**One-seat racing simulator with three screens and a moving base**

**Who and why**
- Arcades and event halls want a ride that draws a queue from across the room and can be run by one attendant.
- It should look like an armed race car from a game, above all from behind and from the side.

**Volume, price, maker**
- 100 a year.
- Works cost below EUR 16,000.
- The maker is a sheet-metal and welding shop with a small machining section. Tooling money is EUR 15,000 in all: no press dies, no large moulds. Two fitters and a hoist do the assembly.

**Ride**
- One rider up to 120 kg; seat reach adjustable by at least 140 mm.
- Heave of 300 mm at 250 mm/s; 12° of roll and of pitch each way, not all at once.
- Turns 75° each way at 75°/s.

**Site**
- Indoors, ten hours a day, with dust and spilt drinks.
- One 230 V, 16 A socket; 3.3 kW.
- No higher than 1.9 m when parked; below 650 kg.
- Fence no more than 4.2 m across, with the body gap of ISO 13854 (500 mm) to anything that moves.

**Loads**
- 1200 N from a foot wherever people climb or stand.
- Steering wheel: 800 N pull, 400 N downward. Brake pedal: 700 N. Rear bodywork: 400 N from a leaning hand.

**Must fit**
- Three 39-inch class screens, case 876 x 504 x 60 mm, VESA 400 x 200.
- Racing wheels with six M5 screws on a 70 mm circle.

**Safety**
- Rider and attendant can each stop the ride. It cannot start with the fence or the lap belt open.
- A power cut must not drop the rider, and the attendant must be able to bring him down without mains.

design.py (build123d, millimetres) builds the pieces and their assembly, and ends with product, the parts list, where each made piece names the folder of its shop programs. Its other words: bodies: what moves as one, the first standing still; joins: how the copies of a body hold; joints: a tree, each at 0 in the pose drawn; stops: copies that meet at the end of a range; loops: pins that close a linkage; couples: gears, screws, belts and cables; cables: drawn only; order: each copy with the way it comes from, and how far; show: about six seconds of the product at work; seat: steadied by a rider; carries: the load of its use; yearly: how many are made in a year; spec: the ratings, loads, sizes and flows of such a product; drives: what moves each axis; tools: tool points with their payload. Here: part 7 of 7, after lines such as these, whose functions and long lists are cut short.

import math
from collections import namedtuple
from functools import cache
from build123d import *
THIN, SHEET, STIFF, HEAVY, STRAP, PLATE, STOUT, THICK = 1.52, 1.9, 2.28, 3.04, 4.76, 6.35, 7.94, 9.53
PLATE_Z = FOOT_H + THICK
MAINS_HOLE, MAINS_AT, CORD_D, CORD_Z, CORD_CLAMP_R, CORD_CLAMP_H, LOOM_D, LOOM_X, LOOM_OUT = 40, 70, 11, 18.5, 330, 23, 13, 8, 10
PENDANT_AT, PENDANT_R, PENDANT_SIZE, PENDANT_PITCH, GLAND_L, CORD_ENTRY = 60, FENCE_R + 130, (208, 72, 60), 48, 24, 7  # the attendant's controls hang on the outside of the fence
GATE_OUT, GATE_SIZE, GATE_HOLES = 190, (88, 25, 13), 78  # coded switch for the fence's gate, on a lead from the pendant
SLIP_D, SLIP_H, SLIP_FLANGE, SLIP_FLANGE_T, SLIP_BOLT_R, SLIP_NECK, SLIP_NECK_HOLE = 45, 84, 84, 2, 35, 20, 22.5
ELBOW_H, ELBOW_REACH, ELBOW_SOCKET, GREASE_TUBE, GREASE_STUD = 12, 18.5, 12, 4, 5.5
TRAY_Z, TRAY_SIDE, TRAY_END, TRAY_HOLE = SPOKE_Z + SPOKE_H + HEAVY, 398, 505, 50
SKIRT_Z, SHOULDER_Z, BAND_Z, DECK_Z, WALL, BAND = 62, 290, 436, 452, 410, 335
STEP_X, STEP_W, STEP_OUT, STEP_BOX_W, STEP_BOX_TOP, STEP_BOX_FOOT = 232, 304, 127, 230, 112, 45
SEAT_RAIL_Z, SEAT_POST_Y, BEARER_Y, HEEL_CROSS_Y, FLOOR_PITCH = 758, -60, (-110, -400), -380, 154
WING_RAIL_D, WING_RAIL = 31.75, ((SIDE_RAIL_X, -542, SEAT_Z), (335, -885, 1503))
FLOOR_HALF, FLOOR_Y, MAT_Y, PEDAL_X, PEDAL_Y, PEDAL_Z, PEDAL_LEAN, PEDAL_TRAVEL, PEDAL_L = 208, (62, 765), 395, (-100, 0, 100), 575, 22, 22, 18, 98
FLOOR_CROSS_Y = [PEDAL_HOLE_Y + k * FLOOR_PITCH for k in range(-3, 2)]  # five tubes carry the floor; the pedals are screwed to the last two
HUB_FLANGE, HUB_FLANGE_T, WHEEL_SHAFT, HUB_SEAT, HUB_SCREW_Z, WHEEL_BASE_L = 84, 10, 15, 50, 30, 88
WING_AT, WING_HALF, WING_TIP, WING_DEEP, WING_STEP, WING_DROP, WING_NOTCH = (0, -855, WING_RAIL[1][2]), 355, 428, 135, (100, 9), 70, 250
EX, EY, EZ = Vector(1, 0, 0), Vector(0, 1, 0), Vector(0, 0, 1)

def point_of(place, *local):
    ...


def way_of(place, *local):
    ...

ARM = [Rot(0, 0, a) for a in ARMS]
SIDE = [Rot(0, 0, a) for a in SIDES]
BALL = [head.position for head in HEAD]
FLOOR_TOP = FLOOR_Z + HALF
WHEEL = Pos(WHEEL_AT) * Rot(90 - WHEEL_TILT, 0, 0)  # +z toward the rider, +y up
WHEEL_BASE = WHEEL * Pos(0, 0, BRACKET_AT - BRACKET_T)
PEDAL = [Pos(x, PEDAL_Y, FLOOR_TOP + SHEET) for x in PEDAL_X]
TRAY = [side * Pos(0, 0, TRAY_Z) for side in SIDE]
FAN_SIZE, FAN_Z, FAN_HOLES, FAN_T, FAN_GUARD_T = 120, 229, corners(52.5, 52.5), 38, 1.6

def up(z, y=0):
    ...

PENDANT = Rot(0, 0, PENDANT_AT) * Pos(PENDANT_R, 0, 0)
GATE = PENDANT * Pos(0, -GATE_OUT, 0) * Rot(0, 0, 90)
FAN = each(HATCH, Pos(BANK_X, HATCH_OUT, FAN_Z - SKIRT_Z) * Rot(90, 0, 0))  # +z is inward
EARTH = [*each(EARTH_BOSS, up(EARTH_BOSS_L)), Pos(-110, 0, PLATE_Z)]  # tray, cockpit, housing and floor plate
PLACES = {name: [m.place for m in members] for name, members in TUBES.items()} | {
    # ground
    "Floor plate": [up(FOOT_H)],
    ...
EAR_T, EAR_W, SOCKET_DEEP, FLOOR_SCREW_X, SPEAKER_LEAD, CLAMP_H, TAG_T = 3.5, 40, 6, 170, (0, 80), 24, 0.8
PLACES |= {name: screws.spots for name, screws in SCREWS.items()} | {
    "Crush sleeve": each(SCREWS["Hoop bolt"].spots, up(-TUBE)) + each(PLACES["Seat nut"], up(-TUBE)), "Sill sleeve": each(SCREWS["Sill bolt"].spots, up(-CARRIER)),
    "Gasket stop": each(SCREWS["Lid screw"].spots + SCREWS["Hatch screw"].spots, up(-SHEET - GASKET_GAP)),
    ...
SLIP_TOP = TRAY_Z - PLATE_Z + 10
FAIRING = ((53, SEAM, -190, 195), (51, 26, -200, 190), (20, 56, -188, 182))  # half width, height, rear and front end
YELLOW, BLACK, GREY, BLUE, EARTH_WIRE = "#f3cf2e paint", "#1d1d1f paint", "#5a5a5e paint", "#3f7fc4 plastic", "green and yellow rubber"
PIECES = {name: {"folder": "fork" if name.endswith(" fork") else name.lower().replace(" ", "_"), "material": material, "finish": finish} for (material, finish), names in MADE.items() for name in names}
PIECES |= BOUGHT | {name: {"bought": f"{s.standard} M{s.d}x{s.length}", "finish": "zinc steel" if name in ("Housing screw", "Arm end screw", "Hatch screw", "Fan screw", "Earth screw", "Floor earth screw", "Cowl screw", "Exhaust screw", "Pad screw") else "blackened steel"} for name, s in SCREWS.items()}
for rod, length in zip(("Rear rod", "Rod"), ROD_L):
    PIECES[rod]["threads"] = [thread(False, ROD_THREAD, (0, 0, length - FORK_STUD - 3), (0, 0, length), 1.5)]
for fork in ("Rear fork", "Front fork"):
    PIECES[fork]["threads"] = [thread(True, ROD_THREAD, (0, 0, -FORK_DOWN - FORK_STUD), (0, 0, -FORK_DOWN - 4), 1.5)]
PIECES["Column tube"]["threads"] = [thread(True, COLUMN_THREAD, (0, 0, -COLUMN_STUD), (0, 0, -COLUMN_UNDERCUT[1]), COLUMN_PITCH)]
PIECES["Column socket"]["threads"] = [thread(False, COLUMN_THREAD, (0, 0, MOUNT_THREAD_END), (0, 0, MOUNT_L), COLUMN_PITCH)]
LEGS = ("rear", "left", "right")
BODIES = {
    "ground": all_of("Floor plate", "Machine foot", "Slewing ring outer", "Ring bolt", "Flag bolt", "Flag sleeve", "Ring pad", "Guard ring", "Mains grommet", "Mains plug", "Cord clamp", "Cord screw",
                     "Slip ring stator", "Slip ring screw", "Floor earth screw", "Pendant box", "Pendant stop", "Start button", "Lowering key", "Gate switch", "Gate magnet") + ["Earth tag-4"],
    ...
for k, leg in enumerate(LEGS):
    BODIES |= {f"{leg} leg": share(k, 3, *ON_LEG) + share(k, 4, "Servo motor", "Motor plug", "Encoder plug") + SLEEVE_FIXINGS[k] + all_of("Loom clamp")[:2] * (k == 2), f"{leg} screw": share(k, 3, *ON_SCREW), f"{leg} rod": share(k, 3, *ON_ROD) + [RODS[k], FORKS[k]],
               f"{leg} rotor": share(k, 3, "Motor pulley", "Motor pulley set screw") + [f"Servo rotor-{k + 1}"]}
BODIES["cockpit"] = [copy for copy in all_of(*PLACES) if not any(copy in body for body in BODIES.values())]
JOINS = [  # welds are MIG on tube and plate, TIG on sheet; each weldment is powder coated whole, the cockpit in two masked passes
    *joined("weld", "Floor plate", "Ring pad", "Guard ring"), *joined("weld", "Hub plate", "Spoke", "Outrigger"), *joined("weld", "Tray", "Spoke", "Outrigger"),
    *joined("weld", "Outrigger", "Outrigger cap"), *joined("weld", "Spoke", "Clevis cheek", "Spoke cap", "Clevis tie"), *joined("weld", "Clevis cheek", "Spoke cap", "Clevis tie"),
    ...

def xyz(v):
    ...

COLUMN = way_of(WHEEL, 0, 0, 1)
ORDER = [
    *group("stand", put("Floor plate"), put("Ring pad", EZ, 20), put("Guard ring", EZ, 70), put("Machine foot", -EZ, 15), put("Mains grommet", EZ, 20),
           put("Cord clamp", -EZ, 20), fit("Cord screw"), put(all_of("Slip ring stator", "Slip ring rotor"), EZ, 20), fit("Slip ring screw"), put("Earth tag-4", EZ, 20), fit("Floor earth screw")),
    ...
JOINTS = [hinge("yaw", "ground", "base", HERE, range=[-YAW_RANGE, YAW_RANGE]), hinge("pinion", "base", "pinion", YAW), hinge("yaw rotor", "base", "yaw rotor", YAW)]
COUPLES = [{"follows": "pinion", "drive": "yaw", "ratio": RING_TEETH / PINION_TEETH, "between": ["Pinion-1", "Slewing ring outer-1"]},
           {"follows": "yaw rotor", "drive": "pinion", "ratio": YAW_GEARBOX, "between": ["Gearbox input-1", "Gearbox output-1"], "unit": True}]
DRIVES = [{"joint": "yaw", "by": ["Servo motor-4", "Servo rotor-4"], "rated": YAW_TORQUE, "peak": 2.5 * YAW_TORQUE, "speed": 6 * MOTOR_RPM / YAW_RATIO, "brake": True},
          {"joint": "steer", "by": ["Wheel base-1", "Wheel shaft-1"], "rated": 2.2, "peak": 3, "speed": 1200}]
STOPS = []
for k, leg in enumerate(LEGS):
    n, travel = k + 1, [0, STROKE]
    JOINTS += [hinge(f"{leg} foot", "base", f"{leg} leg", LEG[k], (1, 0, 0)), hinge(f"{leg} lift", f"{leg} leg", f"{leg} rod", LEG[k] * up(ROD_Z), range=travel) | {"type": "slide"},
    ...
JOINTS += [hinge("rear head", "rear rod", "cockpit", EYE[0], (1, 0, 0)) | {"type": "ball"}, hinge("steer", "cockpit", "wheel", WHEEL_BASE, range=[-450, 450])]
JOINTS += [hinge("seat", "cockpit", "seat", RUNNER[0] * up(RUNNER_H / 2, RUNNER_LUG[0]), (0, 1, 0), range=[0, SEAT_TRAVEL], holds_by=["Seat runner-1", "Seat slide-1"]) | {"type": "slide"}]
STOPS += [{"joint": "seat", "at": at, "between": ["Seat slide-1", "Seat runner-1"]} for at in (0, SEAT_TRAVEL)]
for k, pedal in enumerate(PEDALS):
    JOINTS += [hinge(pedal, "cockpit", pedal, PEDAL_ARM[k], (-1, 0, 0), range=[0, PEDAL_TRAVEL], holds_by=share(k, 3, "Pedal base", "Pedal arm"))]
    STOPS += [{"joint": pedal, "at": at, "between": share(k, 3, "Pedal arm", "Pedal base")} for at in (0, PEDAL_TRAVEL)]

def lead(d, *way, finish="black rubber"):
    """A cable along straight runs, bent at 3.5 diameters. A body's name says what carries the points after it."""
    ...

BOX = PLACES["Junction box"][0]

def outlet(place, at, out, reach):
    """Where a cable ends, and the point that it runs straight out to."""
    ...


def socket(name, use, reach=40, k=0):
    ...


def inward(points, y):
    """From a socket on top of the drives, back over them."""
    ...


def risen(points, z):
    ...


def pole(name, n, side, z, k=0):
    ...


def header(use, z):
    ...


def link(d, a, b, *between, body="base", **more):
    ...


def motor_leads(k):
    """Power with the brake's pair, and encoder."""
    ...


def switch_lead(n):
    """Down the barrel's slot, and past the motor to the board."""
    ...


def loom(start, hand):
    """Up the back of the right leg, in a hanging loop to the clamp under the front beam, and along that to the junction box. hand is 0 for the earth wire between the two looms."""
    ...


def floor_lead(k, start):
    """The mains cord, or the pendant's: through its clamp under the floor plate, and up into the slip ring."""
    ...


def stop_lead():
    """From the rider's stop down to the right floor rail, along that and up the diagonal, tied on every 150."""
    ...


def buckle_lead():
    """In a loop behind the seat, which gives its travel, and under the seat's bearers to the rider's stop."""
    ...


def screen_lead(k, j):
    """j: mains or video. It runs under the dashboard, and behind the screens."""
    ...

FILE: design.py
# Supply rails
#   230 V 16 A from the plug, through the slip ring (25 A), terminal block, breaker (C16) and filter (20 A). From the filter, 14.3 A at most:
#   230 V 11.3 A through both contactors in series to the bus supply, which limits its input to that;
#   230 V 3 A through the branch breaker (C6) to the computer, the power supply and, in the power loom, the three screens.
#   380 V DC, 2450 W at that limit, from the bus supply along all four drives; what they give back goes to the braking resistor. Their 5 A and 15 A are motor currents. A heave at full speed
#   and 0.5 g takes 1900 W, and the yaw 750 W; the board scales the cues to this, and the legs give their peak force only below 122 mm/s.
#   24 V 8.5 A from the power supply: motion board with fans 0.6 A, amplifier 1.5 A, safety relay and contactor coils 0.5 A, the release unit's charger 0.3 A;
#   and through a pole of both contactors in series the brakes with the drives' safe-torque-off inputs 2 A, and through another the wheel base 2.5 A.
#   5 V 0.5 A from the converter on the motion board, for its logic; 5 V from the junction box's hub for the pedals.
#   24 V 2 A from the release unit's battery while the pendant's key is held: to the release input of drive 4, and along the red links to all four brakes, 1.6 A.
# Motors and brakes: rear leg on drive 2, left leg on 1, right leg on 4, yaw on 3, by the orange leads (4 x 1.5 mm2 and the brake's pair); encoders by the grey ones.
# Each drive takes step, direction and enable from its header on the board, which the computer feeds by USB, and gives back its ready contact and, by RS-485, its absolute position.
# If one isn't ready, the board disables all four. Six limit switches and the home switch: board inputs 1 to 7, by the grey leads. Fans: the board's two fan outputs.
# The fans blow out through their hatches, 90 m3/h each, the front one from the fins of the drives; air comes in at the legs, the louvres and the skirt, and 700 W warm it by 12 K.
# The two contacts of the pendant's stop and the gate switch (through the slip ring), and of the rider's stop and the belt's buckle (through the power loom), run in series to the safety relay, which drops both contactors:
# the drives lose mains and torque, the brakes lose their 24 V and close, and the wheel goes slack. So nothing can move while the gate or the belt is open, nor afterwards
# until the attendant resets that relay, for each ride, with the pendant's ride start button; the board reads the relay on input 8. The other green button wakes the computer.
# Earth: a star at the terminal block, with a wire to a boss on the tray, one on the housing and, beside the looms, one on the cockpit; the floor plate's comes from the slip ring's fixed side.
# Wheel base, pedals and screens: junction box, video loom (three HDMI, USB), computer. Loudspeakers: junction box, power loom, amplifier.
# A cable of several cores is drawn to one terminal of its unit, though its cores go to several, and its plugs at the cased units are left off
CABLES = [
    floor_lead(0, point_of(PLACES["Mains plug"][0], 0, 0, 60)), floor_lead(1, point_of(PENDANT, -PENDANT_SIZE[0] / 2 - GLAND_L, 0, CORD_Z)),  # 3 m and 5 m long
    link(5, outlet(PENDANT, (0, -PENDANT_SIZE[1] / 2 - GLAND_L, CORD_Z), -EY, 20), outlet(GATE, (GATE_SIZE[0] / 2, 0, GATE_SIZE[2] / 2), EX, 20), body="ground"),  # 2 m long
    link(8, risen([Vector(4.5, 0, PLATE_Z + SLIP_TOP)], 150), pole("Terminal block", 0, -1, 150)),
    link(5, risen([Vector(-2, -5, PLATE_Z + SLIP_TOP)], 140), pole("Safety relay", 1, 1, 140)),
    link(4, risen([Vector(-4, 4, PLATE_Z + SLIP_TOP)], 75), risen(socket("Game computer", "button", 24), 75)[:2]),
    link(4, outlet(EARTH[3], (16, 0, 2.5), EX, 20), outlet(up(PLATE_Z), (-SLIP_D / 2, 0, 20), -EX, 22), body="ground", finish=EARTH_WIRE),
    link(7, pole("Terminal block", 0, 1, 100), pole("Breaker", 1, 1, 100)),
    link(7, pole("Breaker", 1, -1, 135), risen(socket("Mains filter", "line"), 135)),
    link(7, risen(socket("Mains filter", "drives", 34), 150), pole("Contactor", 3, 1, 150, 1)),
    link(7, pole("Contactor", 3, -1, 110, 1), pole("Contactor", 0, -1, 110)),
    link(7, pole("Contactor", 0, 1, 200), inward(socket("Bus supply", "mains", 32), 120)),
    link(4.8, socket("Bus supply", "bus out", 34), socket("Servo drive", "bus in", 34)),
    *(link(4.8, socket("Servo drive", "bus out", 34, k), socket("Servo drive", "bus in", 34, k + 1)) for k in range(3)),
    link(5, pole("Terminal block", 5, 1, 105), pole("Contactor", 2, 1, 105, 1), finish="red rubber"),
    link(5, pole("Contactor", 2, -1, 100, 1), pole("Contactor", 2, -1, 100), finish="red rubber"),
    link(5, pole("Contactor", 2, 1, 185), socket("Servo drive", "stop in", 26, 3), (70, 60, TRAY_Z + 150), (62, 200, TRAY_Z + 185), finish="red rubber"),
    link(4, pole("Terminal block", 5, -1, 60), socket("Release unit", "supply", 30), finish="red rubber"),
    link(4, risen([Vector(1, 7, PLATE_Z + SLIP_TOP)], 90), socket("Release unit", "key", 150)),
    link(4, risen(socket("Release unit", "brakes", 24), 195), socket("Servo drive", "release", 28, 3), (200, 110, TRAY_Z + 140), (50, 110, TRAY_Z + 140), finish="red rubber"),
    link(5, pole("Contactor", 1, 1, 112), pole("Terminal block", 3, 1, 112), finish="red rubber"),
    *(link(4, socket("Servo drive", "stop out", 28, k), socket("Servo drive", "stop in", 28, k - 1), finish="red rubber") for k in (3, 2, 1)),
    link(6, risen(socket("Mains filter", "auxiliary", 30), 170), pole("Branch breaker", 1, -1, 170)),
    link(6, pole("Branch breaker", 0, 1, 90), pole("Terminal block", 2, 1, 90)),
    link(6, pole("Terminal block", 2, -1, 75), risen(socket("Power supply", "mains", 30), 75)),
    link(6, pole("Terminal block", 1, -1, 95), risen(socket("Game computer", "mains", 30), 95)),
    link(5, risen(socket("Power supply", "rail", 28), 85), pole("Terminal block", 5, -1, 85), finish="red rubber"),
    link(5, risen(socket("Power supply", "board", 28), 65), header("supply", 65), finish="red rubber"),
    link(4, risen(socket("Power supply", "amplifier", 28), 120), risen(socket("Amplifier", "supply", 24), 120), finish="red rubber"),
    link(5, pole("Terminal block", 5, 1, 125), pole("Safety relay", 0, 1, 125)),
    *(link(3, pole("Safety relay", k, -1, 118 + 5 * k), pole("Contactor", 1, -1, 118 + 5 * k, k)) for k in (0, 1)),
    link(4, pole("Safety relay", 2, -1, 128), header("relay", 128)),
    link(5, risen(socket("Braking resistor", "bus", 26), 188), socket("Bus supply", "resistor", 26)),
    *(link(5, header(f"drive {k + 1}", 135 + 6 * k), inward(socket("Servo drive", "control", 26, k), 150), finish="blue rubber") for k in range(4)),
    link(4, header("usb", 75), risen(socket("Game computer", "usb", 24), 75), (-10, -230, TRAY_Z + 75)),
    link(4, risen(socket("Game computer", "audio", 24), 126), risen(socket("Amplifier", "audio", 24), 126)),
    link(5, risen(socket("Amplifier", "speakers", 26), 185), pole("Terminal block", 4, -1, 185), (-20, 20, TRAY_Z + 185)),
    link(3, header("fan 1", 160), outlet(FAN[0], (FAN_SIZE / 2, 30, 25), EX, 150), (52, 300, TRAY_Z + 100)),  # each fan is unplugged as its hatch comes off
    link(3, header("fan 2", 160), outlet(FAN[1], (FAN_SIZE / 2, 30, 25), EX, 300)),
    link(GREASE_TUBE, risen([point_of(PLACES["Grease elbow"][0], ELBOW_REACH - ELBOW_SOCKET, 0, ELBOW_H)], -HEAVY - ELBOW_H), [point_of(PLACES["Grease elbow"][1], ELBOW_REACH - ELBOW_SOCKET, 0, ELBOW_H)], finish="white plastic"),
    link(4, risen([point_of(PLACES["Home switch"][0], 0, 0, 44)], 116), header("switch 7", 116), finish="grey rubber"),
    *(cable for k in range(4) for cable in motor_leads(k)), *(switch_lead(n) for n in range(6)),
    loom(pole("Terminal block", 3, -1, 230), -1), loom(risen(socket("Game computer", "video", 60), 215), 1), loom(pole("Terminal block", 1, 1, 245), 0),
    link(4, pole("Terminal block", 3, 1, 70), risen(outlet(EARTH[0], (16, 0, 2.5), EX, 20), 70), finish=EARTH_WIRE),
    link(4, pole("Terminal block", 4, 1, 165), outlet(EARTH[2], (16, 0, 2.5), EX, 45), point_of(TRAY[2], -200, 335, 165), point_of(TRAY[2], -250, 350, 10), point_of(TRAY[2], -300, 365, 110), finish=EARTH_WIRE),  # with slack, for the housing to lift
    *(screen_lead(k, j) for k in range(3) for j in (0, 1)),
    link(5, outlet(BOX, (50, 10, 44), EZ, 75), outlet(WHEEL_BASE, (0, 0, -WHEEL_BASE_L), -EZ, 24), body="cockpit"),
    stop_lead(), buckle_lead(),
    link(4, socket("Junction box", "pedals", 70), outlet(PEDAL[2], (0, 98, 15), EY, 92), (PEDAL_X[2], PEDAL_Y + 190, 1123), body="cockpit"),
    *(lead(4, "cockpit", point_of(PEDAL[k], 22, 70, 20), point_of(PEDAL[k + 1], -22, 70, 20)) for k in (0, 1)),
    *(link(3, socket("Junction box", f"speaker {k + 1}", 72), outlet(speaker, (0, 34, 35), EY, SPEAKER_LEAD[1] - 34), point_of(speaker, *SPEAKER_LEAD, -60), body="cockpit") for k, speaker in enumerate(PLACES["Speaker"])),
]

product = {
    "name": "Triple-screen racing simulator on a three-leg motion platform",
    "yearly": 100,
    "pieces": PIECES,
    "bodies": BODIES,
    "joins": JOINS,
    "joints": JOINTS,
    "stops": STOPS,
    "loops": [{"type": "ball", "between": [f"{LEGS[k]} rod", "cockpit"], "at": xyz(BALL[k]), "axis": xyz(way_of(ARM[k], 1, 0, 0))} for k in (1, 2)],
    "couples": COUPLES,
    "drives": DRIVES,
    "tools": [{"on": "Seat-1", "at": [0, -200, 1120], "payload_kg": 120}],
    "carries": [{"on": ["Seat-1"], "newtons": 1200}],
    "cables": CABLES,
    "order": ORDER,
    "show": [
        {"move": {"seat": 120}, "seconds": 0.5},
        {"move": {"rear lift": 150, "left lift": 175, "right lift": 175}, "seconds": 0.8},
        {"move": {"rear lift": 20, "left lift": 290, "right lift": 290, "throttle": PEDAL_TRAVEL}, "seconds": 0.9},
        {"move": {"rear lift": 150, "left lift": 15, "right lift": 335, "yaw": 55, "steer": 110}, "seconds": 1.3},
        {"move": {"left lift": 335, "right lift": 15, "yaw": -55, "steer": -110}, "seconds": 1.6},
        {"move": {"rear lift": 310, "left lift": 15, "right lift": 15, "yaw": 0, "steer": 0, "throttle": 0, "brake": PEDAL_TRAVEL, "clutch": PEDAL_TRAVEL}, "seconds": 1.1},
        {"move": {"rear lift": 0, "left lift": 0, "right lift": 0, "brake": 0, "clutch": 0}, "seconds": 1},
    ],
    "spec": {"grams": 500000, "size": [None, None, 1900], "volts": 230, "watts": 3300, "mates": [["Screen-2", "VESA 400x200"]],
             "loads": [{"on": "Step tread-1", "newtons": 1200, "way": [0, 0, -1], "at": xyz(point_of(PLACES["Step tread"][0], 0, STEP_OUT / 2, HEAVY))},
                       {"on": "Floor pan-1", "newtons": 1200, "way": [0, 0, -1], "at": [0, FLOOR_CROSS_Y[1] + FLOOR_PITCH / 2, FLOOR_TOP + SHEET]},
                       {"on": "Deck rim-1", "newtons": 1200, "way": [0, 0, -1], "at": xyz(point_of(SIDE[1], STEP_X, BAND - 80, DECK_Z + HEAVY))},
                       {"on": "Fairing-1", "newtons": 1200, "way": [0, 0, -1], "at": xyz(point_of(PLACES["Fairing"][0], 0, 0, FAIRING[-1][1]))},
                       {"on": "Wheel hub-1", "newtons": 800, "way": xyz(COLUMN), "at": xyz(WHEEL.position)},
                       {"on": "Wheel hub-1", "newtons": 400, "way": [0, 0, -1], "at": xyz(WHEEL.position)},
                       {"on": "Wing-1", "newtons": 400, "way": [0, 0, -1], "at": [WING_RAIL[1][0], WING_AT[1] - WING_STEP[0], WING_AT[2] + SHEET]},
                       {"joint": "brake", "newtons": 700}]},
}
